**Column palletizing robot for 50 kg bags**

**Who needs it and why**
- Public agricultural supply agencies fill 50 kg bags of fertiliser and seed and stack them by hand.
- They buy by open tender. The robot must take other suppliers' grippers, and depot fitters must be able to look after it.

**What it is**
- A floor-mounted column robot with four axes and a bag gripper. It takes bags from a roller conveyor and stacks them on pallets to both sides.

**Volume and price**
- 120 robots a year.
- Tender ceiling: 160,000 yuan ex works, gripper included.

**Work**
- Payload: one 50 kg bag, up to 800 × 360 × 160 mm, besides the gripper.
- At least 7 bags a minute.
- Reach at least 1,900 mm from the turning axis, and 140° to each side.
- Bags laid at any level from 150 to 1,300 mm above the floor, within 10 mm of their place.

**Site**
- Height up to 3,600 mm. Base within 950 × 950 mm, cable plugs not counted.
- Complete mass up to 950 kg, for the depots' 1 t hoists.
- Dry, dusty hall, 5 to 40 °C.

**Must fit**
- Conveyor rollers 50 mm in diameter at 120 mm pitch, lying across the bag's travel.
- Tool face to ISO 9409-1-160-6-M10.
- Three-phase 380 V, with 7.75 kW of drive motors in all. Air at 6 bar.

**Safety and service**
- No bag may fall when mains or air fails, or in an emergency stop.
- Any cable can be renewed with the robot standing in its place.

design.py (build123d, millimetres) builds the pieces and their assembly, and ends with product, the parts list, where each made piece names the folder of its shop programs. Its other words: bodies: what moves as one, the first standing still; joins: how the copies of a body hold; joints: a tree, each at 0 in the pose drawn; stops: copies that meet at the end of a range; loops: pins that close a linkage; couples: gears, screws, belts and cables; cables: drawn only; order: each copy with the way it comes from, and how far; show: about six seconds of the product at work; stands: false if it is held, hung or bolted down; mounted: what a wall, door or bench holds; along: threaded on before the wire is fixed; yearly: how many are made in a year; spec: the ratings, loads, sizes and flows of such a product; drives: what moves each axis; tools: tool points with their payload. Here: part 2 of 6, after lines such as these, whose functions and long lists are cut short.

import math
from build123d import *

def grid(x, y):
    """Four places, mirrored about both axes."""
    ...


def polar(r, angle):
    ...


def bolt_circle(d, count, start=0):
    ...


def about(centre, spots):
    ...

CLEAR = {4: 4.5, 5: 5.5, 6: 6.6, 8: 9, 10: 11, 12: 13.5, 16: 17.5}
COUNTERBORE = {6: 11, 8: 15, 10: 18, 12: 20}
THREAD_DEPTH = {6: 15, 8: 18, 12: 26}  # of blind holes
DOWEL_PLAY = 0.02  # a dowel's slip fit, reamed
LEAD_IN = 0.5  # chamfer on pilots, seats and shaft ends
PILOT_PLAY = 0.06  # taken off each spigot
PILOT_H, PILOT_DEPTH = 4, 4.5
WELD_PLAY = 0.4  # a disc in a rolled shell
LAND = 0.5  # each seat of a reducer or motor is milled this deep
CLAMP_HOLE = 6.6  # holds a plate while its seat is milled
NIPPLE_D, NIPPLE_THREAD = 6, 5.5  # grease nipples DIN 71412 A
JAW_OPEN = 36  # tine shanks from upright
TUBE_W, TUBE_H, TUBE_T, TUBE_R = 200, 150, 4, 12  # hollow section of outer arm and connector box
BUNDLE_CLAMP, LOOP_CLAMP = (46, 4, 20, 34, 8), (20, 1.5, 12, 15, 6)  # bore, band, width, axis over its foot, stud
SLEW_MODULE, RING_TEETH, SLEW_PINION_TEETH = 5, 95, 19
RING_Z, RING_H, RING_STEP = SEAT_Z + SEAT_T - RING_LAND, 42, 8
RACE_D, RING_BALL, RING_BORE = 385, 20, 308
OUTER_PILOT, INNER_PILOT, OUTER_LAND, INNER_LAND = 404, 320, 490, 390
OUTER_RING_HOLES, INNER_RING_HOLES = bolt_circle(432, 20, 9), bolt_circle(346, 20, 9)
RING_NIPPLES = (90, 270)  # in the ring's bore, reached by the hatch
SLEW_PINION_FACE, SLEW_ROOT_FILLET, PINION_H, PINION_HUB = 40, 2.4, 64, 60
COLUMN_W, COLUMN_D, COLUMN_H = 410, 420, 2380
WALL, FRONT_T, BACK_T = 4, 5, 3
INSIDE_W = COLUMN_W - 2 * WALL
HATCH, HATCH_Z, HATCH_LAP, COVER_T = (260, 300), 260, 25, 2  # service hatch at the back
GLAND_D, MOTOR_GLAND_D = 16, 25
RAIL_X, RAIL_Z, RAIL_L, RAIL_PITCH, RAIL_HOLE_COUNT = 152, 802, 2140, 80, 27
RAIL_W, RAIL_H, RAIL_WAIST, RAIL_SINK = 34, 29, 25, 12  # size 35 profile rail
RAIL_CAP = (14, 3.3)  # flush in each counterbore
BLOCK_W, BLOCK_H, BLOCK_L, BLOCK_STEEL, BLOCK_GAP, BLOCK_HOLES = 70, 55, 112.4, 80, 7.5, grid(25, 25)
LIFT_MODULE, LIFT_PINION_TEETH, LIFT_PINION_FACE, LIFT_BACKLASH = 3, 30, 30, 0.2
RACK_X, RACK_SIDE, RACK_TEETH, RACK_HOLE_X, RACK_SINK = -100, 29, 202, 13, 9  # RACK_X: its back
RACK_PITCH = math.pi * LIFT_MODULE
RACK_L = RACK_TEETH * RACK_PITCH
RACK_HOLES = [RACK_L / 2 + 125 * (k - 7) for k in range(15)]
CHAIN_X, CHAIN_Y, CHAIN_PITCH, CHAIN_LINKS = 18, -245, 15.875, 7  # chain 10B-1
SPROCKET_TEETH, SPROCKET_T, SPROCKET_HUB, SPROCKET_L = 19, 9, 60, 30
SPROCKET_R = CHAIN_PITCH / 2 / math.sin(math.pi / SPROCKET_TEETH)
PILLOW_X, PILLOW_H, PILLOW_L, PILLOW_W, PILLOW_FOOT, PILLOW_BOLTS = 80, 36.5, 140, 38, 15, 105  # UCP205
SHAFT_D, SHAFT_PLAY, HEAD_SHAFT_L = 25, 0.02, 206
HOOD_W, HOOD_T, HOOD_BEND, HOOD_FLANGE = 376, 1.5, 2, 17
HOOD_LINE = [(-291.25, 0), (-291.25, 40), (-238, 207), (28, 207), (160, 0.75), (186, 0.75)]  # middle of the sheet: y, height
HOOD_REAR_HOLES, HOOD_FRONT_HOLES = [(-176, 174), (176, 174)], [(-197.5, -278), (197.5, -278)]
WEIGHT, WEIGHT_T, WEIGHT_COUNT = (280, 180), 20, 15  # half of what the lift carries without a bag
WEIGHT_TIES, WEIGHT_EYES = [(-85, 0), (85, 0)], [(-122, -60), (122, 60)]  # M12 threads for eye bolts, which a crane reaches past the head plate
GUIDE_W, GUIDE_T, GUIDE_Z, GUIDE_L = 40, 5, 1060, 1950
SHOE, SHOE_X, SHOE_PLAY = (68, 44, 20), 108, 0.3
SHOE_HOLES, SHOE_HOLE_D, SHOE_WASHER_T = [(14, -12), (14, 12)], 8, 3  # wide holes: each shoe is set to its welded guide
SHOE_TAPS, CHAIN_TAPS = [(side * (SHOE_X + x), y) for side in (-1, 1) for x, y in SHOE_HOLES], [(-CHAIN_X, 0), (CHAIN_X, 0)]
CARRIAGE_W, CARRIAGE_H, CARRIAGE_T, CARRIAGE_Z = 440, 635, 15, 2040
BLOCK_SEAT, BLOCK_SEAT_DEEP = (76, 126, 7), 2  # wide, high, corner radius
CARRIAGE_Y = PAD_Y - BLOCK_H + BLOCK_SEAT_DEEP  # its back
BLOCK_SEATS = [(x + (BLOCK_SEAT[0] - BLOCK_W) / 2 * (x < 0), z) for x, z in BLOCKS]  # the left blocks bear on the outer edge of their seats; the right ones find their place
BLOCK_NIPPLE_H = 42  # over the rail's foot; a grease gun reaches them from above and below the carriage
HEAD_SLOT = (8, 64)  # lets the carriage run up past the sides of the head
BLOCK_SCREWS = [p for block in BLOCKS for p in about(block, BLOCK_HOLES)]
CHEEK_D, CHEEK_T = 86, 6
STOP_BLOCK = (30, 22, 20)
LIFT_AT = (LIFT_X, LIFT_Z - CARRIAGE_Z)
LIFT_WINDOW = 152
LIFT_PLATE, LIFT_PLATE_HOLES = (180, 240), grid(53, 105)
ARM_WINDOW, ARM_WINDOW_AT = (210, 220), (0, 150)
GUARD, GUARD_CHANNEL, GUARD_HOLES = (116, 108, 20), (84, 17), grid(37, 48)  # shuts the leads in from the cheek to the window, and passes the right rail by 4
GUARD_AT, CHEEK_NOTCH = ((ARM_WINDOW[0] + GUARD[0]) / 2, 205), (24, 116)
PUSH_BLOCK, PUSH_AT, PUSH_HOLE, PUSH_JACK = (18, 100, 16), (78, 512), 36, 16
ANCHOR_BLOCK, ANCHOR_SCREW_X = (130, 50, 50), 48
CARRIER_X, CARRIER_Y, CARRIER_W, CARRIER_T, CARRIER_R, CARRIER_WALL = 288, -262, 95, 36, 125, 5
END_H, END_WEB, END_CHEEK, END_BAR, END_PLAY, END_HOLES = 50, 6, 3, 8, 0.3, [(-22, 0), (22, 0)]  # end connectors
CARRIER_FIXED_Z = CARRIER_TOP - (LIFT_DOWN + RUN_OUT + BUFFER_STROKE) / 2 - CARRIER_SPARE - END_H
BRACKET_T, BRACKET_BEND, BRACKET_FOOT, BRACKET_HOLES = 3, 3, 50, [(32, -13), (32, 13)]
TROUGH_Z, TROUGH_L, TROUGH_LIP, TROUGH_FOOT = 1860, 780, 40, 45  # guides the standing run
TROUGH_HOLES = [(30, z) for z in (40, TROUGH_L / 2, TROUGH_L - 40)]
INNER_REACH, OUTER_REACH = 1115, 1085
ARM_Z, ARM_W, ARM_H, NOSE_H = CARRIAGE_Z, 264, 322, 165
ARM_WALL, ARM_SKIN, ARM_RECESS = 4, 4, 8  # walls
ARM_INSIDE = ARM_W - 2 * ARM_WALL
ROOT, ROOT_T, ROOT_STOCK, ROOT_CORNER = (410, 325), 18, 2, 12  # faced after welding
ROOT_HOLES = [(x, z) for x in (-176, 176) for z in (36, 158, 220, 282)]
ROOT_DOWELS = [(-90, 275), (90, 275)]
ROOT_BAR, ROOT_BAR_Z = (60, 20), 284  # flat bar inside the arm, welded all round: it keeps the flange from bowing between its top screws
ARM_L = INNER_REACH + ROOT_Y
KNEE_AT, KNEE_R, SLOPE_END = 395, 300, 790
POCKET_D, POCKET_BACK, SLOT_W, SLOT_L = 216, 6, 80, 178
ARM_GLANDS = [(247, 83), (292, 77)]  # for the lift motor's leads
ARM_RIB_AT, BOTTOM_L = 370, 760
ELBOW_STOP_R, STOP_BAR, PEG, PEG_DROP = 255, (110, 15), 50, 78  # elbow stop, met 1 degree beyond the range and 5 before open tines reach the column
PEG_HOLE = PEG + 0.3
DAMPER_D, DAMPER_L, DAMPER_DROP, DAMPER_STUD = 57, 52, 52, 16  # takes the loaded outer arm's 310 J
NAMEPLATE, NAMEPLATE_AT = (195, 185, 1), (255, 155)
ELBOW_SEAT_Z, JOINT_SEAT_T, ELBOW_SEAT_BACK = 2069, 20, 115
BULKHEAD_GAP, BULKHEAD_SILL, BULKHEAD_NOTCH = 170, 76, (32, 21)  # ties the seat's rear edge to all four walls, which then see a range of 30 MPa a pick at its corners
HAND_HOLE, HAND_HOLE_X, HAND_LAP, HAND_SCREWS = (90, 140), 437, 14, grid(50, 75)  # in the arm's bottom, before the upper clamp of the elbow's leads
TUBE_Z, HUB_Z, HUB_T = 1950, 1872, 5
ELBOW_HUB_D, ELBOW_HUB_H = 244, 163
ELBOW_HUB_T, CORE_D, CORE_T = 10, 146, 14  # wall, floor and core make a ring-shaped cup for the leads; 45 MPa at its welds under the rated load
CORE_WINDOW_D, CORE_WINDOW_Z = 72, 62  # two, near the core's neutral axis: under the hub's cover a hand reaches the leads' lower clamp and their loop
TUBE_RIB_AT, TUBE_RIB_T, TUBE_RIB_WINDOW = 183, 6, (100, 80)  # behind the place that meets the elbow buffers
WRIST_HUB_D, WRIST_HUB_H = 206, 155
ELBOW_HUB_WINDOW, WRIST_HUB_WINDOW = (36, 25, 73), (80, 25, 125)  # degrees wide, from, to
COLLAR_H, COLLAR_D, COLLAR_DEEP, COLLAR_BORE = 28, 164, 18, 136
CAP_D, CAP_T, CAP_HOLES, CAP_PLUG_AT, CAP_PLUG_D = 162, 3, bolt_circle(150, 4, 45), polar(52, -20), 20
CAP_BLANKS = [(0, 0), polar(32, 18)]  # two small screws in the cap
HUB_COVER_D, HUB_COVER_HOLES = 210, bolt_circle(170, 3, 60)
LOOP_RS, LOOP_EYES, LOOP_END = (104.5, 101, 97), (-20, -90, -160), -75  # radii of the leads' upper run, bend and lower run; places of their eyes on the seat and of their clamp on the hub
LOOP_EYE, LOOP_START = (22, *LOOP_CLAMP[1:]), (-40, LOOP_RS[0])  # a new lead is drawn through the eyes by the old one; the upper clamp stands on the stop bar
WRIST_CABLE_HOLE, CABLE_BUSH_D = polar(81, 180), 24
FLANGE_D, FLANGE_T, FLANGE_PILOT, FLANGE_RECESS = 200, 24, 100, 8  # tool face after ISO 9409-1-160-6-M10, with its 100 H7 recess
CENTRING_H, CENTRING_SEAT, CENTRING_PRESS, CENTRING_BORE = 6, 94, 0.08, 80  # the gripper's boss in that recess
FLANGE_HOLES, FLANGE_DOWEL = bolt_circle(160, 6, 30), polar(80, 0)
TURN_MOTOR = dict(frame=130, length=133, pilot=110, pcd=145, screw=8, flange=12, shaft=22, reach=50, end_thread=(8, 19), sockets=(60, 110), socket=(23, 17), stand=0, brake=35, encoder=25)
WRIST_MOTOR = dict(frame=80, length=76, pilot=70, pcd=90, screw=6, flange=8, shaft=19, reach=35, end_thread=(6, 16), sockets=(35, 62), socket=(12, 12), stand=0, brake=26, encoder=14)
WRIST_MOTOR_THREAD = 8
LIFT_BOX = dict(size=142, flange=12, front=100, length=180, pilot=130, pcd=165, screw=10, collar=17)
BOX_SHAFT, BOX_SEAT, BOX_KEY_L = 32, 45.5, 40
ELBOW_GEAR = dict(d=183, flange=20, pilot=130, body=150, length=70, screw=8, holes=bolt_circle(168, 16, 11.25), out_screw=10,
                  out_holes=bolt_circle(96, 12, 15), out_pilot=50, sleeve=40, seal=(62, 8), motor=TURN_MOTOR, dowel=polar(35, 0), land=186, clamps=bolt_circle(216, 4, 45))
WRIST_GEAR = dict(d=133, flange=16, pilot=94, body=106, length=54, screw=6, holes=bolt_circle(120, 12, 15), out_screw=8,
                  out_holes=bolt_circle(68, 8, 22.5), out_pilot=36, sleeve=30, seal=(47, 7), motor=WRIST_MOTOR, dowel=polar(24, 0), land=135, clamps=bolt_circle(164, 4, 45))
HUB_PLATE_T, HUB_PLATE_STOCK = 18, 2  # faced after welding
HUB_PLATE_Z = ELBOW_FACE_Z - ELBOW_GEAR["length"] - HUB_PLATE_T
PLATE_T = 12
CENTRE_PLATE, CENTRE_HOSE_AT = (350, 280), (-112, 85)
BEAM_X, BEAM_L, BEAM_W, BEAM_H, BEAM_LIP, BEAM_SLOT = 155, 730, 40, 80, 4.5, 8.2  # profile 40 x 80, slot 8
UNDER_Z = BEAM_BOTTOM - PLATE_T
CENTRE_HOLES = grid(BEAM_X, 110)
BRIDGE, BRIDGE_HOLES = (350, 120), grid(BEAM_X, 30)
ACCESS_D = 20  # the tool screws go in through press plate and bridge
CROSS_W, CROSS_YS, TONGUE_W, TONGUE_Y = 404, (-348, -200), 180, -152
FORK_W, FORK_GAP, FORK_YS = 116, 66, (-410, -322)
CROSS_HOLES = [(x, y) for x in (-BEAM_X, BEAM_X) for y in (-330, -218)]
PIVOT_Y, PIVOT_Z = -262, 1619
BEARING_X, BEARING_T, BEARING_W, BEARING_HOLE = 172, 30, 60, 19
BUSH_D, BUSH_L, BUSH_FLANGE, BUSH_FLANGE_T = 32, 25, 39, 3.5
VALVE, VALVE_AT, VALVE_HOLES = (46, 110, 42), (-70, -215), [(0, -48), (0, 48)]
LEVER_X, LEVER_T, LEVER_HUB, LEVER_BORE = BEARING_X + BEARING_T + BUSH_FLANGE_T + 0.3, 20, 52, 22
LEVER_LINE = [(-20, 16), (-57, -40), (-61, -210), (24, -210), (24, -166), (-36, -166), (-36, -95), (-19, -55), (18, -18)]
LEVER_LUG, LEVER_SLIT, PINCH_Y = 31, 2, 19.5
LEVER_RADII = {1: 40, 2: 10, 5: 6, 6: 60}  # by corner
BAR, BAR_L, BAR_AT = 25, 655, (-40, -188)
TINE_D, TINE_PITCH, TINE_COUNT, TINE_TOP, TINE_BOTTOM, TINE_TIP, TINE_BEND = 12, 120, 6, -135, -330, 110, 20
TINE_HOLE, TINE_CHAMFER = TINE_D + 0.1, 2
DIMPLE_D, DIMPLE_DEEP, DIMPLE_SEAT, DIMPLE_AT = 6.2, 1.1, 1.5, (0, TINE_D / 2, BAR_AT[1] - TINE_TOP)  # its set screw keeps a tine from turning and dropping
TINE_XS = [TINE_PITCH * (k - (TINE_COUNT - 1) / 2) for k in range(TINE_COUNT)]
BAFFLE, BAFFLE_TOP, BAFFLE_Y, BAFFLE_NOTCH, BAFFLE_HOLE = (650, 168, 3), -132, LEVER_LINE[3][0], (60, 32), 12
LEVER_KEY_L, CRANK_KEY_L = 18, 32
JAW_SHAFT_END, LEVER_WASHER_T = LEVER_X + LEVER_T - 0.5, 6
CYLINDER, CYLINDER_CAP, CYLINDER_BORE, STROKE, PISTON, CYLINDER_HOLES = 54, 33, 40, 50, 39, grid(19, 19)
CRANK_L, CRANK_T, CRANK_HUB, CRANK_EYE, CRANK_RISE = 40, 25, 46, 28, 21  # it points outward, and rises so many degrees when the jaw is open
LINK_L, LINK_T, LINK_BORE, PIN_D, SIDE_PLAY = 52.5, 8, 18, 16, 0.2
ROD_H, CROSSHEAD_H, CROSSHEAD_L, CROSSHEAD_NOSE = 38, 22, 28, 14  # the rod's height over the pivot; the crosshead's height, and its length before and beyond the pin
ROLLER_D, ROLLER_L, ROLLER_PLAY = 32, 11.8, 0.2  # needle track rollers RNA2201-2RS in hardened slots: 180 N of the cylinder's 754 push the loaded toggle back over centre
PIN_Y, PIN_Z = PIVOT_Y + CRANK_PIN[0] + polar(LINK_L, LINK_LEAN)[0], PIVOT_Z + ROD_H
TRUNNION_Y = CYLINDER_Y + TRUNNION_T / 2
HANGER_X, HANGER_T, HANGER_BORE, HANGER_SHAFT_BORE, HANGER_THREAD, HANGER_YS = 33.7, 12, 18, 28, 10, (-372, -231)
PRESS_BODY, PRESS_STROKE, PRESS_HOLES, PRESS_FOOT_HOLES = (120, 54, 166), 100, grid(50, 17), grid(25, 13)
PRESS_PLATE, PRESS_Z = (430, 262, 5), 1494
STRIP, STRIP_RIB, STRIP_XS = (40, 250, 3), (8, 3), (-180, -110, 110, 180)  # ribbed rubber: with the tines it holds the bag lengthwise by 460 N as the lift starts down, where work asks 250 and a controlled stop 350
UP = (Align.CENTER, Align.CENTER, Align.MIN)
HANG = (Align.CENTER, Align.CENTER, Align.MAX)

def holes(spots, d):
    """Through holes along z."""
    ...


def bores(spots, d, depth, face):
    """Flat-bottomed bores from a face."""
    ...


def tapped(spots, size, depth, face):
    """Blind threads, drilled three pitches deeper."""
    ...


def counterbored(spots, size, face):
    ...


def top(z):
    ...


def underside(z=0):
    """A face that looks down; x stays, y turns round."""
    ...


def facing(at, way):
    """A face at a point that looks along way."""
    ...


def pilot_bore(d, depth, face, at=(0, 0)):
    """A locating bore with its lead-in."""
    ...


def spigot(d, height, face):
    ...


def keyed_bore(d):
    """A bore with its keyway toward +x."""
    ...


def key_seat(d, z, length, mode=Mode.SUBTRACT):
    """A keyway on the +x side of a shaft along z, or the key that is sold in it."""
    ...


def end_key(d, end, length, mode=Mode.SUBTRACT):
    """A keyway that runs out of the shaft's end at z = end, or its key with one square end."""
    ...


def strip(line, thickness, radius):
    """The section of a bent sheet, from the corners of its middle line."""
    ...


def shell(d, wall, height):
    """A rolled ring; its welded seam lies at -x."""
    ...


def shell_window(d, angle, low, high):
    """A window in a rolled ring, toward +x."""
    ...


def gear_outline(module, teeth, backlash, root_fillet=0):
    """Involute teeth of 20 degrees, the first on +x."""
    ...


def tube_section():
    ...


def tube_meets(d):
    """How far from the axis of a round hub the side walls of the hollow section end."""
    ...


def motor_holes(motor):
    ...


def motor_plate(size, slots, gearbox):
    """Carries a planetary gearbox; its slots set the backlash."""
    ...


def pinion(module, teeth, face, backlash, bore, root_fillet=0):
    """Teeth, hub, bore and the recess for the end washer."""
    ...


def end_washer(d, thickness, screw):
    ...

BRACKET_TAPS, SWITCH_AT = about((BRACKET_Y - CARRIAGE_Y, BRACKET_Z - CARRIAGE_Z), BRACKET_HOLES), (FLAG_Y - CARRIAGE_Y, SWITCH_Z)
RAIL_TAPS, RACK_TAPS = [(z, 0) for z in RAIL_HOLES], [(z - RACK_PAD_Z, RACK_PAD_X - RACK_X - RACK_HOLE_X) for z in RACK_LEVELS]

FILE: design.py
def hood_side_outline():
    """The side's outline follows the outer face of the wrap."""
    with BuildSketch() as outline:
        Polygon(*HOOD_LINE[:4], (HOOD_LINE[4][0], 0), align=None)
        offset(amount=HOOD_T / 2, kind=Kind.INTERSECTION)
        with Locations((0, HOOD_T + HOOD_BEND)):
            Rectangle(2 * COLUMN_D, 20, align=(Align.CENTER, Align.MAX), mode=Mode.SUBTRACT)
    return outline.sketch


HOOD_FLANGE_YS = (HOOD_LINE[0][0] - HOOD_T / 2, HOOD_LINE[4][0] - 2)


def make_hood_right():
    with BuildPart() as side:
        extrude(Plane.YZ * hood_side_outline(), -HOOD_T)
        foot = strip([(-HOOD_T / 2, HOOD_T + HOOD_BEND + 1), (-HOOD_T / 2, HOOD_T / 2), (HOOD_FLANGE, HOOD_T / 2)], HOOD_T, HOOD_BEND)
        extrude(Plane.XZ.offset(-HOOD_FLANGE_YS[1]) * foot, HOOD_FLANGE_YS[1] - HOOD_FLANGE_YS[0], dir=(0, -1, 0))
        bores([(HOOD_FRONT_HOLES[1][0] - HOOD_W / 2, HOOD_FRONT_HOLES[1][1])], CLEAR[5], HOOD_T, top(HOOD_T))
    return side.part


def make_hood_left():
    with BuildPart() as side:
        add(mirror(make_hood_right(), Plane.YZ, mode=Mode.PRIVATE))
    return side.part


def weight_slab():
    with BuildSketch() as outline:
        RectangleRounded(*WEIGHT, 10)
    extrude(outline.sketch, WEIGHT_T)
    holes(WEIGHT_TIES, CLEAR[16])


def make_weight_plate():
    with BuildPart() as plate:
        weight_slab()
    return plate.part


def make_weight_end():  # takes shoes, chain bolts and eye bolts
    with BuildPart() as plate:
        weight_slab()
        holes(SHOE_TAPS, 6)
        holes(CHAIN_TAPS + WEIGHT_EYES, 12)
    return plate.part


SHOE_SLOT_X = INSIDE_W / 2 - GUIDE_W - SHOE_X - SHOE_PLAY


def make_weight_shoe():
    with BuildPart() as shoe:
        with BuildSketch():
            Rectangle(*SHOE[:2], align=(Align.MIN, Align.CENTER))
            with Locations((SHOE_SLOT_X, 0)):
                Rectangle(GUIDE_W, GUIDE_T + 2 * SHOE_PLAY, align=(Align.MIN, Align.CENTER), mode=Mode.SUBTRACT)
        extrude(amount=SHOE[2])
        holes(SHOE_HOLES, SHOE_HOLE_D)
    return shoe.part


# ---------------------------------------------------------------- carriage
ANCHOR_HOLES = [(x, CARRIAGE_H - ANCHOR_BLOCK[2] / 2) for x in (-ANCHOR_SCREW_X, ANCHOR_SCREW_X)]
PUSH_HOLES = [(0, -PUSH_HOLE), (0, PUSH_HOLE)]


def make_carriage_plate():
    with BuildPart() as plate:
        with BuildSketch():
            Rectangle(CARRIAGE_W, CARRIAGE_H, align=(Align.CENTER, Align.MIN))
            with Locations(LIFT_AT):
                RectangleRounded(LIFT_WINDOW, LIFT_WINDOW, 12, mode=Mode.SUBTRACT)
            with Locations(ARM_WINDOW_AT):
                RectangleRounded(*ARM_WINDOW, 15, mode=Mode.SUBTRACT)
            with Locations(*[(side * (COLUMN_W - WALL) / 2, CARRIAGE_H) for side in (-1, 1)]):
                SlotOverall(2 * HEAD_SLOT[1], HEAD_SLOT[0], rotation=90, mode=Mode.SUBTRACT)
        extrude(amount=CARRIAGE_T)
        with BuildSketch():
            with Locations(*BLOCK_SEATS):
                RectangleRounded(*BLOCK_SEAT)
        extrude(amount=BLOCK_SEAT_DEEP, mode=Mode.SUBTRACT)
        counterbored(BLOCK_SCREWS, 8, top(CARRIAGE_T))
        counterbored(ANCHOR_HOLES, 8, top(CARRIAGE_T))
        holes(ROOT_HOLES, 12)
        holes(ROOT_DOWELS, 10)  # reamed
        holes(about(LIFT_AT, LIFT_PLATE_HOLES), 10)
        holes(about(PUSH_AT, PUSH_HOLES), 6)
        holes(about(GUARD_AT, GUARD_HOLES), 4)
    return plate.part


def make_left_cheek():
    with BuildPart() as cheek:
        Box(CHEEK_D, CARRIAGE_H, CHEEK_T, align=(Align.MIN,) * 3)
    return cheek.part


def make_right_cheek():
    with BuildPart() as cheek:
        with BuildSketch():
            Rectangle(CHEEK_D, CARRIAGE_H, align=(Align.MIN, Align.MIN))
            with Locations((0, GUARD_AT[1])):
                RectangleRounded(2 * CHEEK_NOTCH[0], CHEEK_NOTCH[1], 5, mode=Mode.SUBTRACT)
        extrude(amount=CHEEK_T)
        holes(BRACKET_TAPS, 4)
        holes([SWITCH_AT], 12)  # M12 x 1
    return cheek.part


def make_lead_guard():  # its open side lies on the carriage's back
    with BuildPart() as guard:
        Box(*GUARD, align=HANG)
        Box(GUARD[0], *GUARD_CHANNEL, align=HANG, mode=Mode.SUBTRACT)
        holes(GUARD_HOLES, CLEAR[4])
    return guard.part


def make_stop_block():  # meets a buffer
    with BuildPart() as block:
        Box(*STOP_BLOCK, align=(Align.CENTER, Align.MIN, Align.MIN))
    return block.part


def make_lift_plate():
    with BuildPart() as plate:
        motor_plate(LIFT_PLATE, LIFT_PLATE_HOLES, LIFT_BOX)
        holes(motor_holes(LIFT_BOX), CLEAR[LIFT_BOX["screw"]])
    return plate.part


def make_push_block():
    with BuildPart() as block:
        Box(*PUSH_BLOCK, align=UP)
        counterbored(PUSH_HOLES, 6, top(PUSH_BLOCK[2]))
        for y in (-PUSH_JACK, PUSH_JACK):
            bores([(0, 0)], 6, PUSH_BLOCK[0], facing((PUSH_BLOCK[0] / 2, y, PUSH_BLOCK[2] / 2), (1, 0, 0)))
    return block.part


def make_chain_anchor():
    with BuildPart() as block:
        Box(*ANCHOR_BLOCK, align=(Align.CENTER, Align.MIN, Align.MIN))
        tapped(about((0, CHAIN_Y - CARRIAGE_Y), CHAIN_TAPS), 12, THREAD_DEPTH[12], top(ANCHOR_BLOCK[2]))
        for x in (-ANCHOR_SCREW_X, ANCHOR_SCREW_X):
            tapped([(0, 0)], 8, THREAD_DEPTH[8], facing((x, 0, ANCHOR_BLOCK[2] / 2), (0, -1, 0)))
    return block.part


BRACKET_OUT, TROUGH_OUT = CARRIER_X - CARRIAGE_W / 2, CARRIER_X - COLUMN_W / 2  # from the wall to the carrier's middle
BRACKET_LINE = [(BRACKET_T / 2, BRACKET_FOOT), (BRACKET_T / 2, -BRACKET_T / 2), (BRACKET_OUT + CARRIER_W / 2, -BRACKET_T / 2)]
TROUGH_LINE = [(BRACKET_T / 2, TROUGH_FOOT), (BRACKET_T / 2, BRACKET_T / 2), (TROUGH_OUT + CARRIER_W / 2 + 8, BRACKET_T / 2), (TROUGH_OUT + CARRIER_W / 2 + 8, -TROUGH_LIP)]
TROUGH_END = CARRIER_FIXED_Z + END_H / 2 - TROUGH_Z


def make_carrier_bracket():
    with BuildPart() as bracket:
        extrude(strip(BRACKET_LINE, BRACKET_T, BRACKET_BEND), END_H / 2, both=True)
        bores(BRACKET_HOLES, CLEAR[4], BRACKET_T, Plane.YZ.offset(BRACKET_T).location)
        bores(about((BRACKET_OUT, 0), END_HOLES), CLEAR[4], BRACKET_T, Plane.XZ.offset(BRACKET_T).location)
    return bracket.part


def make_carrier_trough():
    with BuildPart() as trough:
        extrude(strip(TROUGH_LINE, BRACKET_T, BRACKET_BEND), TROUGH_L, dir=(0, 0, 1))
        bores(TROUGH_HOLES, CLEAR[4], BRACKET_T, Plane.YZ.offset(BRACKET_T).location)
        bores(about((TROUGH_OUT, TROUGH_END), END_HOLES), CLEAR[4], BRACKET_T, Plane.XZ.location)
    return trough.part


# ---------------------------------------------------------------- inner arm
def make_root_flange():
    with BuildPart() as flange:
        with BuildSketch() as outline:
            Rectangle(*ROOT, align=(Align.CENTER, Align.MIN))
            chamfer(outline.vertices(), ROOT_CORNER)
            with Locations(ARM_WINDOW_AT):
                RectangleRounded(*ARM_WINDOW, 15, mode=Mode.SUBTRACT)
        extrude(amount=ROOT_T)
        counterbored(ROOT_HOLES, 12, top(ROOT_T))
        holes(ROOT_DOWELS, 10 + DOWEL_PLAY)
    return flange.part


def make_root_bar():
    with BuildPart() as bar:
        Box(ARM_INSIDE, *ROOT_BAR, align=(Align.CENTER, Align.MAX, Align.MIN))
    return bar.part


def make_arm_side():
    with BuildPart() as side:
        with BuildSketch() as outline:
            Polygon((0, 0), (ARM_L, 0), (ARM_L, NOSE_H), (SLOPE_END, NOSE_H), (KNEE_AT, ARM_H), (0, ARM_H), align=None)
            fillet(outline.vertices().sort_by_distance((KNEE_AT, ARM_H, 0))[0], KNEE_R)
        extrude(amount=ARM_WALL)
    return side.part


def make_arm_nose():
    with BuildPart() as nose:
        shell(ARM_W, ARM_WALL, NOSE_H)
        split(bisect_by=Plane.YZ)
    return nose.part


ARM_TOP_BEND = 10
ARM_TOP_DROP = ARM_RECESS + ARM_SKIN / 2
ARM_TOP_LINE = [(0, ARM_H - ARM_TOP_DROP), (KNEE_AT - 2, ARM_H - ARM_TOP_DROP), (SLOPE_END - 2, NOSE_H - ARM_TOP_DROP), (ARM_L + ARM_INSIDE / 2, NOSE_H - ARM_TOP_DROP)]
ARM_SLOPE = math.degrees(math.atan2(ARM_H - NOSE_H, SLOPE_END - KNEE_AT))


def pocket_outline():
    """The rear half of the motor pocket and its slot, about the foot of the slope."""
    with BuildSketch() as outline:
        with Locations((-POCKET_BACK, 0)):
            Circle(POCKET_D / 2)
            Rectangle(POCKET_D, POCKET_D, align=(Align.MIN, Align.CENTER))
        Rectangle(SLOT_L, SLOT_W, align=(Align.MAX, Align.CENTER))
        split(bisect_by=Plane.YZ.offset(POCKET_BACK), keep=Keep.BOTTOM)
    return outline.sketch


def make_arm_top():
    with BuildPart() as plate:
        with BuildSketch(Plane.XZ):
            with BuildLine() as middle:
                Polyline(*ARM_TOP_LINE)
                fillet(middle.vertices().sort_by(Axis.X)[1], KNEE_R - ARM_TOP_DROP)
                fillet(middle.vertices().sort_by(Axis.X)[-2], ARM_TOP_BEND + ARM_SKIN / 2)
            trace(line_width=ARM_SKIN)
        extrude(amount=ARM_INSIDE / 2, both=True)
        slope = Plane((ARM_TOP_LINE[2][0], 0, ARM_TOP_LINE[2][1])).rotated((0, ARM_SLOPE, 0))
        extrude(slope * pocket_outline(), 10, both=True, mode=Mode.SUBTRACT)
        with BuildSketch():
            with Locations((ARM_L, 0)):
                Rectangle(ARM_W, ARM_W, align=(Align.MIN, Align.CENTER))
                Circle(ARM_INSIDE / 2, mode=Mode.SUBTRACT)
                Rectangle(ARM_L - SLOPE_END + 2, POCKET_D, align=(Align.MAX, Align.CENTER))
                with BuildLine():
                    Line(CenterArc((ARM_L, 0), POCKET_D / 2, -90, 180) @ 1, (ARM_L, -POCKET_D / 2))
            make_face()
        extrude(amount=ARM_H, mode=Mode.SUBTRACT)
        holes(ARM_GLANDS[:1], MOTOR_GLAND_D)
        holes(ARM_GLANDS[1:], GLAND_D)
    return plate.part


def make_arm_bottom():
    with BuildPart() as plate:
        with BuildSketch():
            Rectangle(BOTTOM_L, ARM_INSIDE, align=(Align.MIN, Align.CENTER))
            with Locations((ARM_L, 0)):
                Circle(ELBOW_HUB_D / 2, mode=Mode.SUBTRACT)
            with Locations((ARM_L - ELBOW_STOP_R, 0)):
                Rectangle(PEG_HOLE, PEG_HOLE, rotation=45, mode=Mode.SUBTRACT)
            with Locations((HAND_HOLE_X, 0)):
                RectangleRounded(*HAND_HOLE, 30, mode=Mode.SUBTRACT)
        extrude(amount=ARM_SKIN)
        holes(about((HAND_HOLE_X, 0), HAND_SCREWS), 4)
    return plate.part


def make_arm_cover():
    with BuildPart() as cover:
        with BuildSketch():
            RectangleRounded(HAND_HOLE[0] + 2 * HAND_LAP, HAND_HOLE[1] + 2 * HAND_LAP, 8)
        extrude(amount=COVER_T)
        holes(HAND_SCREWS, CLEAR[4])
    return cover.part


def make_stop_bar():  # leads the peg's load into both sides of the arm
    with BuildPart() as bar:
        with BuildSketch():
            Rectangle(STOP_BAR[0], ARM_INSIDE)
            Rectangle(PEG_HOLE, PEG_HOLE, rotation=45, mode=Mode.SUBTRACT)
        extrude(amount=STOP_BAR[1])
        holes([LOOP_START], LOOP_CLAMP[4])
    return bar.part


PEG_L = PEG_DROP + ARM_SKIN + STOP_BAR[1]
PEG_FACES = [((PEG / 2 * x, PEG / 2 * y, PEG_DROP - DAMPER_DROP), (x, y, 0)) for x, y in ((1, 0), (0, 1))]


def make_stop_peg():  # stands on its diagonal, with a buffer toward each side
    with BuildPart() as peg:
        Box(PEG, PEG, PEG_L, align=UP)
        for at, toward in PEG_FACES:
            tapped([(0, 0)], 12, DAMPER_STUD + 3, facing(at, toward))
    return peg.part


ARM_RIB_H = ARM_H - ARM_RECESS - 2 * ARM_SKIN - 8


def make_arm_rib():
    with BuildPart() as rib:
        with BuildSketch():
            Rectangle(ARM_INSIDE, ARM_RIB_H, align=(Align.CENTER, Align.MIN))
            with Locations((0, ARM_RIB_H / 2)):
                RectangleRounded(ARM_INSIDE - 50, ARM_RIB_H - 70, 15, mode=Mode.SUBTRACT)
        extrude(amount=ARM_SKIN)
    return rib.part


BULKHEAD_X = ARM_L - ELBOW_SEAT_BACK
BULKHEAD_H = ARM_TOP_LINE[2][1] + (ARM_TOP_LINE[2][0] - BULKHEAD_X) * math.tan(math.radians(ARM_SLOPE)) - ARM_SKIN / 2 / math.cos(math.radians(ARM_SLOPE)) - ARM_SKIN


def make_arm_bulkhead():  # open above for the motor's plugs, and notched below for the leads of the loop
    with BuildPart() as bulkhead:
        with BuildSketch():
            Rectangle(ARM_INSIDE, BULKHEAD_H, align=(Align.CENTER, Align.MIN))
            with Locations((0, BULKHEAD_SILL)):
                RectangleRounded(BULKHEAD_GAP, BULKHEAD_H, 50, align=(Align.CENTER, Align.MIN), mode=Mode.SUBTRACT)
            with Locations((LOOP_RS[0], 0)):
                RectangleRounded(BULKHEAD_NOTCH[0], 2 * BULKHEAD_NOTCH[1], 8, mode=Mode.SUBTRACT)
        extrude(amount=ARM_SKIN)
    return bulkhead.part


def joint_seat(gear):
    """Motor pilot and shaft seal from above, reducer pilot from below."""
    motor = gear["motor"]
    holes([(0, 0)], gear["seal"][0])
    for face, pilot in ((top(JOINT_SEAT_T), motor["pilot"]), (underside(), gear["pilot"])):
        bores([(0, 0)], gear["land"], LAND, face)
        pilot_bore(pilot, PILOT_DEPTH, face * top(-LAND))
    holes(gear["clamps"], CLAMP_HOLE)
    holes(gear["holes"], gear["screw"])


SEAT_EYE_HOLES = [polar(LOOP_RS[0], angle + 90) for angle in LOOP_EYES]


def make_elbow_seat():
    with BuildPart() as seat:
        with BuildSketch():
            Circle(ARM_INSIDE / 2)
            Rectangle(ELBOW_SEAT_BACK + 15, ARM_INSIDE, align=(Align.MAX, Align.CENTER))
            split(bisect_by=Plane.YZ.offset(-ELBOW_SEAT_BACK))
        extrude(amount=JOINT_SEAT_T)
        joint_seat(ELBOW_GEAR)
        holes(motor_holes(TURN_MOTOR), TURN_MOTOR["screw"])
        holes(SEAT_EYE_HOLES, LOOP_EYE[4])
    return seat.part


def make_nameplate():
    with BuildPart() as plate:
        with BuildSketch():
            RectangleRounded(*NAMEPLATE[:2], 3)
        extrude(amount=NAMEPLATE[2])
    return plate.part


# ---------------------------------------------------------------- outer arm
TUBE_START, TUBE_END = tube_meets(ELBOW_HUB_D), OUTER_REACH - tube_meets(WRIST_HUB_D)


def make_arm_tube():
    with BuildPart() as tube:
        extrude(tube_section(), TUBE_END - TUBE_START)
        for x, d in ((0, ELBOW_HUB_D), (OUTER_REACH, WRIST_HUB_D)):
            with Locations((x - TUBE_START, 0, 0)):
                Cylinder(d / 2, TUBE_H, mode=Mode.SUBTRACT)
    return tube.part


def make_tube_rib():
    with BuildPart() as rib:
        with BuildSketch():
            RectangleRounded(TUBE_W - 2 * TUBE_T - WELD_PLAY, TUBE_H - 2 * TUBE_T - WELD_PLAY, TUBE_R - TUBE_T)
            RectangleRounded(*TUBE_RIB_WINDOW, 15, mode=Mode.SUBTRACT)
        extrude(amount=TUBE_RIB_T)
    return rib.part


def make_elbow_hub():
    with BuildPart() as hub:
        shell(ELBOW_HUB_D, ELBOW_HUB_T, ELBOW_HUB_H)
        shell_window(ELBOW_HUB_D, *ELBOW_HUB_WINDOW)
    return hub.part


def make_wrist_hub():
    with BuildPart() as hub:
        shell(WRIST_HUB_D, HUB_T, WRIST_HUB_H)
        shell_window(WRIST_HUB_D, *WRIST_HUB_WINDOW)
    return hub.part


HUB_FLOOR_D, WRIST_SEAT_D = ELBOW_HUB_D - 2 * ELBOW_HUB_T - WELD_PLAY, WRIST_HUB_D - 2 * HUB_T - WELD_PLAY
HUB_CLAMP_HOLE = polar(LOOP_RS[2], LOOP_END)


def make_hub_floor():  # backs the tube's lower flange
    with BuildPart() as ring:
        Cylinder(HUB_FLOOR_D / 2, JOINT_SEAT_T, align=UP)
        holes([(0, 0)], CORE_D + WELD_PLAY)
        holes(HUB_COVER_HOLES + [HUB_CLAMP_HOLE], 6)
    return ring.part

def make_hub_core():
    with BuildPart() as core:
        shell(CORE_D, CORE_T, HUB_PLATE_Z - HUB_Z)
        bores([(0, 0)], CORE_WINDOW_D, CORE_D, facing((CORE_D / 2, 0, CORE_WINDOW_Z), (1, 0, 0)))
    return core.part


def make_hub_plate():
    with BuildPart() as plate:
        Cylinder(CORE_D / 2, HUB_PLATE_T, align=UP)
        pilot_bore(ELBOW_GEAR["out_pilot"], HUB_PLATE_T, top(HUB_PLATE_T))
        holes(ELBOW_GEAR["out_holes"], CLEAR[ELBOW_GEAR["out_screw"]])
        holes([ELBOW_GEAR["dowel"]], 6 + DOWEL_PLAY)
    return plate.part


def make_hub_cover():
    with BuildPart() as cover:
        Cylinder(HUB_COVER_D / 2, COVER_T, align=UP)
        holes(HUB_COVER_HOLES, CLEAR[6])
    return cover.part


def make_wrist_seat():
    with BuildPart() as seat:
        Cylinder(WRIST_SEAT_D / 2, JOINT_SEAT_T, align=UP)
        joint_seat(WRIST_GEAR)
        tapped(motor_holes(WRIST_MOTOR), WRIST_MOTOR["screw"], WRIST_MOTOR_THREAD, top(JOINT_SEAT_T - LAND))
        holes([WRIST_CABLE_HOLE], CABLE_BUSH_D)
    return seat.part


def make_wrist_collar():
    with BuildPart() as collar:
        Cylinder(WRIST_SEAT_D / 2, COLLAR_H, align=UP)
        holes([(0, 0)], COLLAR_BORE)
        pilot_bore(COLLAR_D, COLLAR_DEEP, top(COLLAR_H))
        holes(CAP_HOLES, 4)
    return collar.part


def make_wrist_cap():
    with BuildPart() as cap:
        Cylinder(CAP_D / 2, CAP_T, align=UP)
        holes(CAP_HOLES, CLEAR[4])
        holes([CAP_PLUG_AT], CAP_PLUG_D)
        holes(CAP_BLANKS, 4)
    return cap.part


def make_tool_flange():
    with BuildPart() as flange:
        Cylinder(FLANGE_D / 2, FLANGE_T, align=UP)
        chamfer(flange.edges().filter_by(GeomType.CIRCLE), LEAD_IN)
        pilot_bore(FLANGE_PILOT, FLANGE_RECESS, underside())
        pilot_bore(WRIST_GEAR["out_pilot"], FLANGE_T, top(FLANGE_T))
        counterbored(WRIST_GEAR["out_holes"], WRIST_GEAR["out_screw"], underside(FLANGE_RECESS))
        holes([WRIST_GEAR["dowel"]], 6 + DOWEL_PLAY)
        holes(FLANGE_HOLES, 10)
        holes([FLANGE_DOWEL], 10)  # reamed
    return flange.part


# ---------------------------------------------------------------- gripper
def make_centre_plate():
    with BuildPart() as plate:
        with BuildSketch():
            RectangleRounded(*CENTRE_PLATE, 4)
        extrude(amount=PLATE_T)
        pilot_bore(CENTRING_SEAT, PLATE_T, top(PLATE_T))
        holes(FLANGE_HOLES, CLEAR[10])
        holes([FLANGE_DOWEL], 10 + DOWEL_PLAY)
        holes(CENTRE_HOLES, CLEAR[8])
        holes([CENTRE_HOSE_AT], CABLE_BUSH_D)
    return plate.part


def make_centring_ring():  # pressed into the centre plate
    with BuildPart() as ring:
        spigot(FLANGE_PILOT, CENTRING_H, top(0))
        spigot(CENTRING_SEAT + CENTRING_PRESS + PILOT_PLAY, PLATE_T - 1, underside())
        holes([(0, 0)], CENTRING_BORE)
    return ring.part


def beam_section():
    """Outline and hollows of the 40 x 80 profile, as corner lists."""
    groove = [(-BEAM_SLOT / 2, 0), (-BEAM_SLOT / 2, BEAM_LIP), (-10, BEAM_LIP), (-10, 7), (-5, 12.3), (5, 12.3), (10, 7), (10, BEAM_LIP), (BEAM_SLOT / 2, BEAM_LIP), (BEAM_SLOT / 2, 0)]
    w, h = BEAM_W / 2, BEAM_H / 2
    half = [(1.5 - w, -h), *[(a, b - h) for a, b in groove], (w - 1.5, -h), (w, 1.5 - h), *[(w - b, a + z) for z in (-w, w) for a, b in groove], (w, h - 1.5)]
    cores = [about((0, z), bolt_circle(6.8, 12)) for z in (-w, w)]
    return half + [(-x, -y) for x, y in half], cores + [[(-16, -6), (-6, -12), (6, -12), (16, -6), (16, 6), (6, 12), (-6, 12), (-16, 6)]]


def make_beam():
    outline, hollows = beam_section()
    with BuildPart() as beam:
        with BuildSketch():
            Polygon(*outline, align=None)
            for hollow in hollows:
                Polygon(*hollow, align=None, mode=Mode.SUBTRACT)
        extrude(amount=BEAM_L / 2, both=True)
    return beam.part


BEARING_HOLES = [(side * (BEARING_X + BEARING_T / 2), PIVOT_Y + y) for side in (-1, 1) for y in (-BEARING_HOLE, BEARING_HOLE)]
HANGER_HOLES = [(side * (HANGER_X + HANGER_T / 2), y) for side in (-1, 1) for y in HANGER_YS]


def make_cross_plate():
    with BuildPart() as plate:
        with BuildSketch() as outline:
            with Locations((0, CROSS_YS[0])):
                Rectangle(CROSS_W, CROSS_YS[1] - CROSS_YS[0], align=(Align.CENTER, Align.MIN))
                Rectangle(TONGUE_W, TONGUE_Y - CROSS_YS[0], align=(Align.CENTER, Align.MIN))
            with Locations((0, FORK_YS[0])):  # the cylinder hangs under this fork
                Rectangle(FORK_W, FORK_YS[1] - FORK_YS[0], align=(Align.CENTER, Align.MIN))
                Rectangle(FORK_GAP, FORK_YS[1] - FORK_YS[0], align=(Align.CENTER, Align.MIN), mode=Mode.SUBTRACT)
            fillet(outline.vertices(), 4)
        extrude(amount=PLATE_T)
        holes(CROSS_HOLES + BEARING_HOLES, CLEAR[8])
        holes(HANGER_HOLES, CLEAR[6])
        holes(about(VALVE_AT, VALVE_HOLES), 5)
    return plate.part


def make_bridge_plate():
    with BuildPart() as plate:
        with BuildSketch():
            RectangleRounded(*BRIDGE, 4)
        extrude(amount=PLATE_T)
        holes(BRIDGE_HOLES + PRESS_HOLES, CLEAR[8])
        holes([p for p in FLANGE_HOLES if abs(p[1]) < BRIDGE[1] / 2], ACCESS_D)
    return plate.part


BEARING_DROP = UNDER_Z - PIVOT_Z


def make_bearing_block():
    with BuildPart() as block:
        with BuildSketch() as outline:
            with Locations((0, BEARING_DROP)):
                Rectangle(BEARING_W, BEARING_DROP + BEARING_W / 2, align=(Align.CENTER, Align.MAX))
            chamfer(outline.vertices().group_by(Axis.Y)[0], 14)
        extrude(amount=BEARING_T)
        pilot_bore(BUSH_D, BEARING_T, top(BEARING_T))
        for x in (-BEARING_HOLE, BEARING_HOLE):
            tapped([(0, 0)], 8, THREAD_DEPTH[8], facing((x, BEARING_DROP, BEARING_T / 2), (0, 1, 0)))
    return block.part


HANGER_LINE = [(-120, BEARING_DROP), (-120, 26), (-110, 16), (-56, 16), (-15, -25), (15, -25), (40, 0), (40, BEARING_DROP)]  # from the jaw's pivot, inward and up
HANGER_BORES = {(TRUNNION_Y - PIVOT_Y, ROD_H): HANGER_BORE, (0, 0): HANGER_SHAFT_BORE}
HANGER_SLOT, HANGER_SLOT_AT = (STROKE + ROLLER_D + 2, ROLLER_D + ROLLER_PLAY), (PIN_Y - PIVOT_Y - STROKE / 2, ROD_H)
HANGER_TAPS = [(y - PIVOT_Y, BEARING_DROP, HANGER_T / 2) for y in HANGER_YS]


def make_hanger():  # carries a trunnion, a roller and the jaw shaft, so that the toggle's forces close within it
    with BuildPart() as hanger:
        with BuildSketch():
            Polygon(*HANGER_LINE, align=None)
            with Locations(HANGER_SLOT_AT):
                SlotOverall(*HANGER_SLOT, mode=Mode.SUBTRACT)
        extrude(amount=HANGER_T)
        for (x, y), d in HANGER_BORES.items():
            pilot_bore(d, HANGER_T, top(HANGER_T), (x, y))
            pilot_bore(d, HANGER_T, underside(), (x, -y))
        for at in HANGER_TAPS:
            tapped([(0, 0)], 6, HANGER_THREAD, facing(at, (0, 1, 0)))
    return hanger.part


def make_crosshead():  # screwed on the rod at x = 0
    with BuildPart() as head:
        Box(CROSSHEAD_L + CROSSHEAD_NOSE, CROSSHEAD_H, CRANK_T, align=(Align.MIN, Align.CENTER, Align.CENTER))
        holes([(CROSSHEAD_L, 0)], PIN_D)
        bores([(0, 0)], 12, CROSSHEAD_L, facing((0, 0, 0), (-1, 0, 0)))  # M12 x 1.25
    return head.part


LINK_EYES = [(0, 0), (LINK_L, 0)]


def make_link():
    with BuildPart() as link:
        with BuildSketch():
            with Locations((LINK_L / 2, 0)):
                SlotCenterToCenter(LINK_L, CRANK_EYE)
        extrude(amount=LINK_T)
        holes(LINK_EYES, LINK_BORE)
    return link.part


def make_jaw_shaft():
    with BuildPart() as shaft:
        Cylinder((SHAFT_D - SHAFT_PLAY) / 2, 2 * LEVER_X)
        Cylinder((LEVER_BORE - SHAFT_PLAY) / 2, 2 * JAW_SHAFT_END)
        chamfer(shaft.edges().filter_by(GeomType.CIRCLE).filter_by(lambda e: e.radius > LEVER_BORE / 2 or abs(e.center().Z) > LEVER_X + 1), LEAD_IN)
        key_seat(SHAFT_D, 0, CRANK_KEY_L)
        for side in (-1, 1):
            end_key(LEVER_BORE, side * JAW_SHAFT_END, LEVER_KEY_L)
            tapped([(0, 0)], 6, THREAD_DEPTH[6], facing((0, 0, side * JAW_SHAFT_END), (0, 0, side)))
    return shaft.part


def lever_outline():
    with BuildSketch() as outline:
        Polygon(*LEVER_LINE, align=None)
        for corner, radius in LEVER_RADII.items():
            fillet(outline.vertices().sort_by_distance((*LEVER_LINE[corner], 0))[0], radius)
        Circle(LEVER_HUB / 2)
        Rectangle(LEVER_HUB, LEVER_LUG, align=(Align.CENTER, Align.MIN))
        with Locations(BAR_AT):
            Rectangle(BAR + 0.3, BAR + 0.3, mode=Mode.SUBTRACT)
    return outline.sketch


PINCH = ((LEVER_HUB / 2, PINCH_Y, LEVER_T / 2), (1, 0, 0))


def make_lever():
    with BuildPart() as lever:
        extrude(lever_outline(), LEVER_T)
        extrude(keyed_bore(LEVER_BORE), LEVER_T, mode=Mode.SUBTRACT)
        Box(LEVER_SLIT, LEVER_LUG, LEVER_T, align=(Align.CENTER, Align.MIN, Align.MIN), mode=Mode.SUBTRACT)
        bores([(0, 0)], 10, LEVER_HUB, facing(*PINCH))
        bores([(0, 0)], CLEAR[10], LEVER_HUB / 2, facing(*PINCH))
        bores([(0, 0)], 6, 12, facing((BAR_AT[0], LEVER_LINE[3][1], LEVER_T / 2), (0, -1, 0)))
        for y in (-BAFFLE_HOLE, BAFFLE_HOLE):
            tapped([(0, 0)], 6, THREAD_DEPTH[6], facing((BAFFLE_Y, BAR_AT[1] + y, LEVER_T / 2), (1, 0, 0)))
    return lever.part


def make_lever_washer():
    with BuildPart() as washer:
        end_washer(32, LEVER_WASHER_T, 6)
    return washer.part


CRANK_ANGLE = 180 - CRANK_RISE + JAW_OPEN  # from its keyway


def make_crank():
    flank, eye = math.degrees(math.acos((CRANK_HUB - CRANK_EYE) / 2 / CRANK_L)), polar(CRANK_L, CRANK_ANGLE)
    with BuildPart() as crank:
        with BuildSketch():
            Circle(CRANK_HUB / 2)
            with Locations(eye):
                Circle(CRANK_EYE / 2)
            Polygon(*[polar(CRANK_HUB / 2, CRANK_ANGLE + side * flank) for side in (1, -1)], *about(eye, [polar(CRANK_EYE / 2, CRANK_ANGLE + side * flank) for side in (-1, 1)]), align=None)
            add(keyed_bore(SHAFT_D), mode=Mode.SUBTRACT)
        extrude(amount=CRANK_T)
        holes([eye], PIN_D)
        bores([(0, 0)], 6, CRANK_HUB, facing((CRANK_HUB, 0, CRANK_T / 2), (1, 0, 0)))
    return crank.part


def make_tine_bar():
    with BuildPart() as bar:
        Box(BAR_L, BAR, BAR)
        holes([(x, 0) for x in TINE_XS], TINE_HOLE)
        for x in TINE_XS:
            bores([(0, 0)], 6, BAR / 2, facing((x, BAR / 2, 0), (0, 1, 0)))
    return bar.part


def make_tine():
    with BuildPart() as tine:
        with BuildLine(Plane.YZ):
            FilletPolyline((0, 0), (0, TINE_BOTTOM - TINE_TOP), (TINE_TIP - BAR_AT[0], TINE_BOTTOM - TINE_TOP), radius=TINE_BEND)
        with BuildSketch():
            Circle(TINE_D / 2)
        sweep()
        chamfer(tine.faces().filter_by(GeomType.PLANE).edges(), TINE_CHAMFER)
        bores([(0, 0)], DIMPLE_D, DIMPLE_DEEP, facing(DIMPLE_AT, (0, 1, 0)))
        with Locations(facing(DIMPLE_AT, (0, 1, 0)) * top(-DIMPLE_DEEP)):
            Cone(0, DIMPLE_D / 2, 0.3 * DIMPLE_D, align=HANG, mode=Mode.SUBTRACT)  # the drill's point
    return tine.part


BAFFLE_HOLES = about((0, BAR_AT[1] - BAFFLE_TOP), grid(LEVER_X + LEVER_T / 2, BAFFLE_HOLE))


def make_baffle():
    with BuildPart() as baffle:
        with BuildSketch():
            RectangleRounded(*BAFFLE[:2], 3, align=(Align.CENTER, Align.MAX))
            with Locations(*[(x + TINE_PITCH / 2, -BAFFLE[1]) for x in TINE_XS[:-1]]):  # notches clear the conveyor's rollers
                SlotOverall(2 * BAFFLE_NOTCH[1], BAFFLE_NOTCH[0], rotation=90, mode=Mode.SUBTRACT)
        extrude(amount=BAFFLE[2])
        holes(BAFFLE_HOLES, CLEAR[6])
    return baffle.part


def make_press_plate():
    with BuildPart() as plate:
        with BuildSketch():
            RectangleRounded(*PRESS_PLATE[:2], 5)
        extrude(amount=PRESS_PLATE[2])
        holes(PRESS_FOOT_HOLES, CLEAR[6])
        holes(FLANGE_HOLES, ACCESS_D)
    return plate.part


def strip_section():
    """Corners of the ribbed rubber profile; its back lies on y = 0."""
    width, _, back = STRIP
    pitch, height = STRIP_RIB
    rib = [(0.15, 0), (0.35, height), (0.65, height), (0.85, 0)]
    ribs = [((k + share) * pitch - width / 2, -back - depth) for k in range(width // pitch) for share, depth in rib]
    return [(width / 2, 0), (-width / 2, 0), (-width / 2, -back), *ribs, (width / 2, -back)]


def make_press_strip():
    with BuildPart() as rubber:
        with BuildSketch():
            Polygon(*strip_section(), align=None)
        extrude(amount=STRIP[1] / 2, both=True)
    return rubber.part


# ---------------------------------------------------------------- bought: slewing ring, guides, rack, chains
def grease_port(face, depth, d=NIPPLE_D, thread=NIPPLE_THREAD):
    """A spot face, a thread and the passage behind it."""
    bores([(0, 0)], d + 4, 1, face * top(1))
    bores([(0, 0)], d, thread + 2, face * top(1))
    bores([(0, 0)], 3, depth, face)


def make_outer_ring():
    with BuildPart() as ring:
        extrude(gear_outline(SLEW_MODULE, RING_TEETH, 0), RING_H)
        spigot(OUTER_PILOT, PILOT_H, underside())
        holes([(0, 0)], RACE_D + 2)
        with Locations((0, 0, (RING_H + RING_STEP) / 2)):
            Torus(RACE_D / 2, RING_BALL / 2 + 0.05, mode=Mode.SUBTRACT)
        counterbored(OUTER_RING_HOLES, 12, top(RING_H))
    return ring.part


RING_PORTS = [((*polar(RING_BORE / 2, angle), (RING_H - RING_STEP) / 2), (*polar(-1, angle), 0)) for angle in RING_NIPPLES]


def make_inner_ring():  # with its row of balls and its lip seal
    with BuildPart() as ring:
        Cylinder(RACE_D / 2 - 1, RING_H, align=UP)
        spigot(INNER_PILOT, PILOT_H, top(RING_H))
        with Locations((0, 0, (RING_H - RING_STEP) / 2)):
            Torus(RACE_D / 2, RING_BALL / 2)
        with Locations((0, 0, RING_H - RING_STEP + 0.1)):
            Cylinder(RACE_D / 2 + 8, 3, align=UP)
        holes([(0, 0)], RING_BORE)
        bores(INNER_RING_HOLES, 12, 26, top(RING_H))
        for port in RING_PORTS:
            grease_port(facing(*port), (RACE_D - RING_BALL - RING_BORE) / 2)
    return ring.part


def rail_section(play):
    w, n, h = RAIL_W / 2 + play, RAIL_WAIST / 2 + play, RAIL_H
    half = [(w, -play), (w, h * 0.45), (n, h * 0.58), (n, h * 0.68), (w, h * 0.8), (w, h * 0.95 + play), (w - h * 0.05, h + play)]
    with BuildSketch(Plane.YZ) as section:
        Polygon(*half, *[(-y, z) for y, z in half[::-1]], align=None)
    return section.sketch


def make_rail():
    with BuildPart() as rail:
        extrude(rail_section(0), RAIL_L, dir=(1, 0, 0))
        holes(RAIL_TAPS, CLEAR[8])
        bores(RAIL_TAPS, RAIL_CAP[0], RAIL_SINK, top(RAIL_H))
    return rail.part


def make_rail_cap():
    with BuildPart() as cap:
        Cylinder(RAIL_CAP[0] / 2, RAIL_CAP[1], align=HANG)
    return cap.part


BLOCK_PORT = ((BLOCK_L / 2, 0, BLOCK_NIPPLE_H), (1, 0, 0))


def make_runner_block():
    with BuildPart() as block:
        with Locations((0, 0, BLOCK_GAP)):
            Box(BLOCK_STEEL, BLOCK_W, BLOCK_H - BLOCK_GAP, align=UP)
            Box(BLOCK_L, BLOCK_W - 2, BLOCK_H - BLOCK_GAP - 2, align=UP)  # end caps with seals
        extrude(rail_section(0.15), BLOCK_L, both=True, mode=Mode.SUBTRACT)
        bores(BLOCK_HOLES, 8, 12, top(BLOCK_H))
        grease_port(facing(*BLOCK_PORT), 14)
    return block.part


def make_rack():
    slant = math.tan(math.radians(20)) * LIFT_MODULE
    gap, line = RACK_PITCH / 4 + LIFT_BACKLASH / 2, RACK_SIDE - LIFT_MODULE
    with BuildPart() as rack:
        with BuildSketch():
            Rectangle(RACK_SIDE, RACK_L, align=(Align.MIN, Align.MIN))
            with Locations(*[(line, k * RACK_PITCH) for k in range(RACK_TEETH + 1)]):
                Polygon((LIFT_MODULE, gap + slant), (-1.25 * LIFT_MODULE, gap - 1.25 * slant), (-1.25 * LIFT_MODULE, 1.25 * slant - gap), (LIFT_MODULE, -gap - slant),
                        align=None, mode=Mode.SUBTRACT)
        extrude(amount=RACK_SIDE)
        holes([(RACK_HOLE_X, y) for y in RACK_HOLES], CLEAR[8])
        bores([(RACK_HOLE_X, y) for y in RACK_HOLES], COUNTERBORE[8], RACK_SINK, top(RACK_SIDE))
    return rack.part


def make_lift_pinion():
    with BuildPart() as gear:
        pinion(LIFT_MODULE, LIFT_PINION_TEETH, LIFT_PINION_FACE, LIFT_BACKLASH, keyed_bore(BOX_SHAFT))
        pilot_bore(BOX_SHAFT, PINION_H, top(PINION_H))
    return gear.part


def make_sprocket():
    with BuildPart() as sprocket:
        with BuildSketch():
            Circle(SPROCKET_R + 3.3)
            with PolarLocations(SPROCKET_R + 2, SPROCKET_TEETH):
                Ellipse(7.2, 5.9, mode=Mode.SUBTRACT)
        extrude(amount=SPROCKET_T)
        Cylinder(SPROCKET_HUB / 2, SPROCKET_L, align=UP)
        extrude(keyed_bore(SHAFT_D), SPROCKET_L, mode=Mode.SUBTRACT)
        bores([(0, 0)], 6, 16, facing((SPROCKET_HUB / 2, 0, 19), (1, 0, 0)))
    return sprocket.part


CHAIN_EYE = 24  # first pin over the face that the tension bolt is screwed into
CHAIN_END = CHAIN_EYE + CHAIN_LINKS * CHAIN_PITCH


def make_chain_end():  # the run of chain next to its tension bolt, which never reaches a sprocket
    with BuildPart() as chain:
        with Locations((0, 0, -18)):
            Cylinder(6, 32, align=UP)
        with Locations((0, 0, 13)):
            Box(13, 14, CHAIN_EYE - 6, align=UP)
        for k in range(CHAIN_LINKS):
            for x in (-1, 1):
                with BuildSketch(Plane.YZ.offset(x * (5.7 if k % 2 else 7.3))):
                    with Locations((0, CHAIN_EYE + (k + 0.5) * CHAIN_PITCH)):
                        SlotCenterToCenter(CHAIN_PITCH, 14, rotation=90)
                extrude(amount=0.8, both=True)
        with Locations(*[Location((0, 0, CHAIN_EYE + k * CHAIN_PITCH), (0, 90, 0)) for k in range(CHAIN_LINKS + 1)]):
            Cylinder(5.08, 10)
            Cylinder(2.54, 19)
    return chain.part


def make_pillow_housing():
    with BuildPart() as housing:
        with BuildSketch():
            RectangleRounded(PILLOW_L, PILLOW_W, 11)
            with Locations((-PILLOW_BOLTS / 2, 0), (PILLOW_BOLTS / 2, 0)):
                SlotOverall(18, 13, mode=Mode.SUBTRACT)
        extrude(amount=PILLOW_FOOT)
        with BuildSketch(Plane.XZ):
            with Locations((0, PILLOW_H)):
                Circle(34.5)
            Polygon((-38, 7), (38, 7), (34.5, PILLOW_H), (-34.5, PILLOW_H), align=None)
        extrude(amount=11.5, both=True)
        with Locations(Location((0, 0, PILLOW_H), (0, 40, 0))):
            Cylinder(3, 41, align=UP)  # grease nipple
        with Locations(Location((0, 0, PILLOW_H), (90, 0, 0))):
            Cylinder(16.9, PILLOW_W, mode=Mode.SUBTRACT)
            Torus(19, 4.05, mode=Mode.SUBTRACT)
    return housing.part


PILLOW_SCREW_Z = 15


def make_pillow_insert():  # inner ring with its balls
    with BuildPart() as ring:
        with Locations((0, 0, -14.3)):
            Cylinder(16.85, 34.1, align=UP)
        Torus(19, 4)
        holes([(0, 0)], SHAFT_D)
        bores([(0, 0)], 6, 8, facing((16.85, 0, PILLOW_SCREW_Z), (1, 0, 0)))
    return ring.part
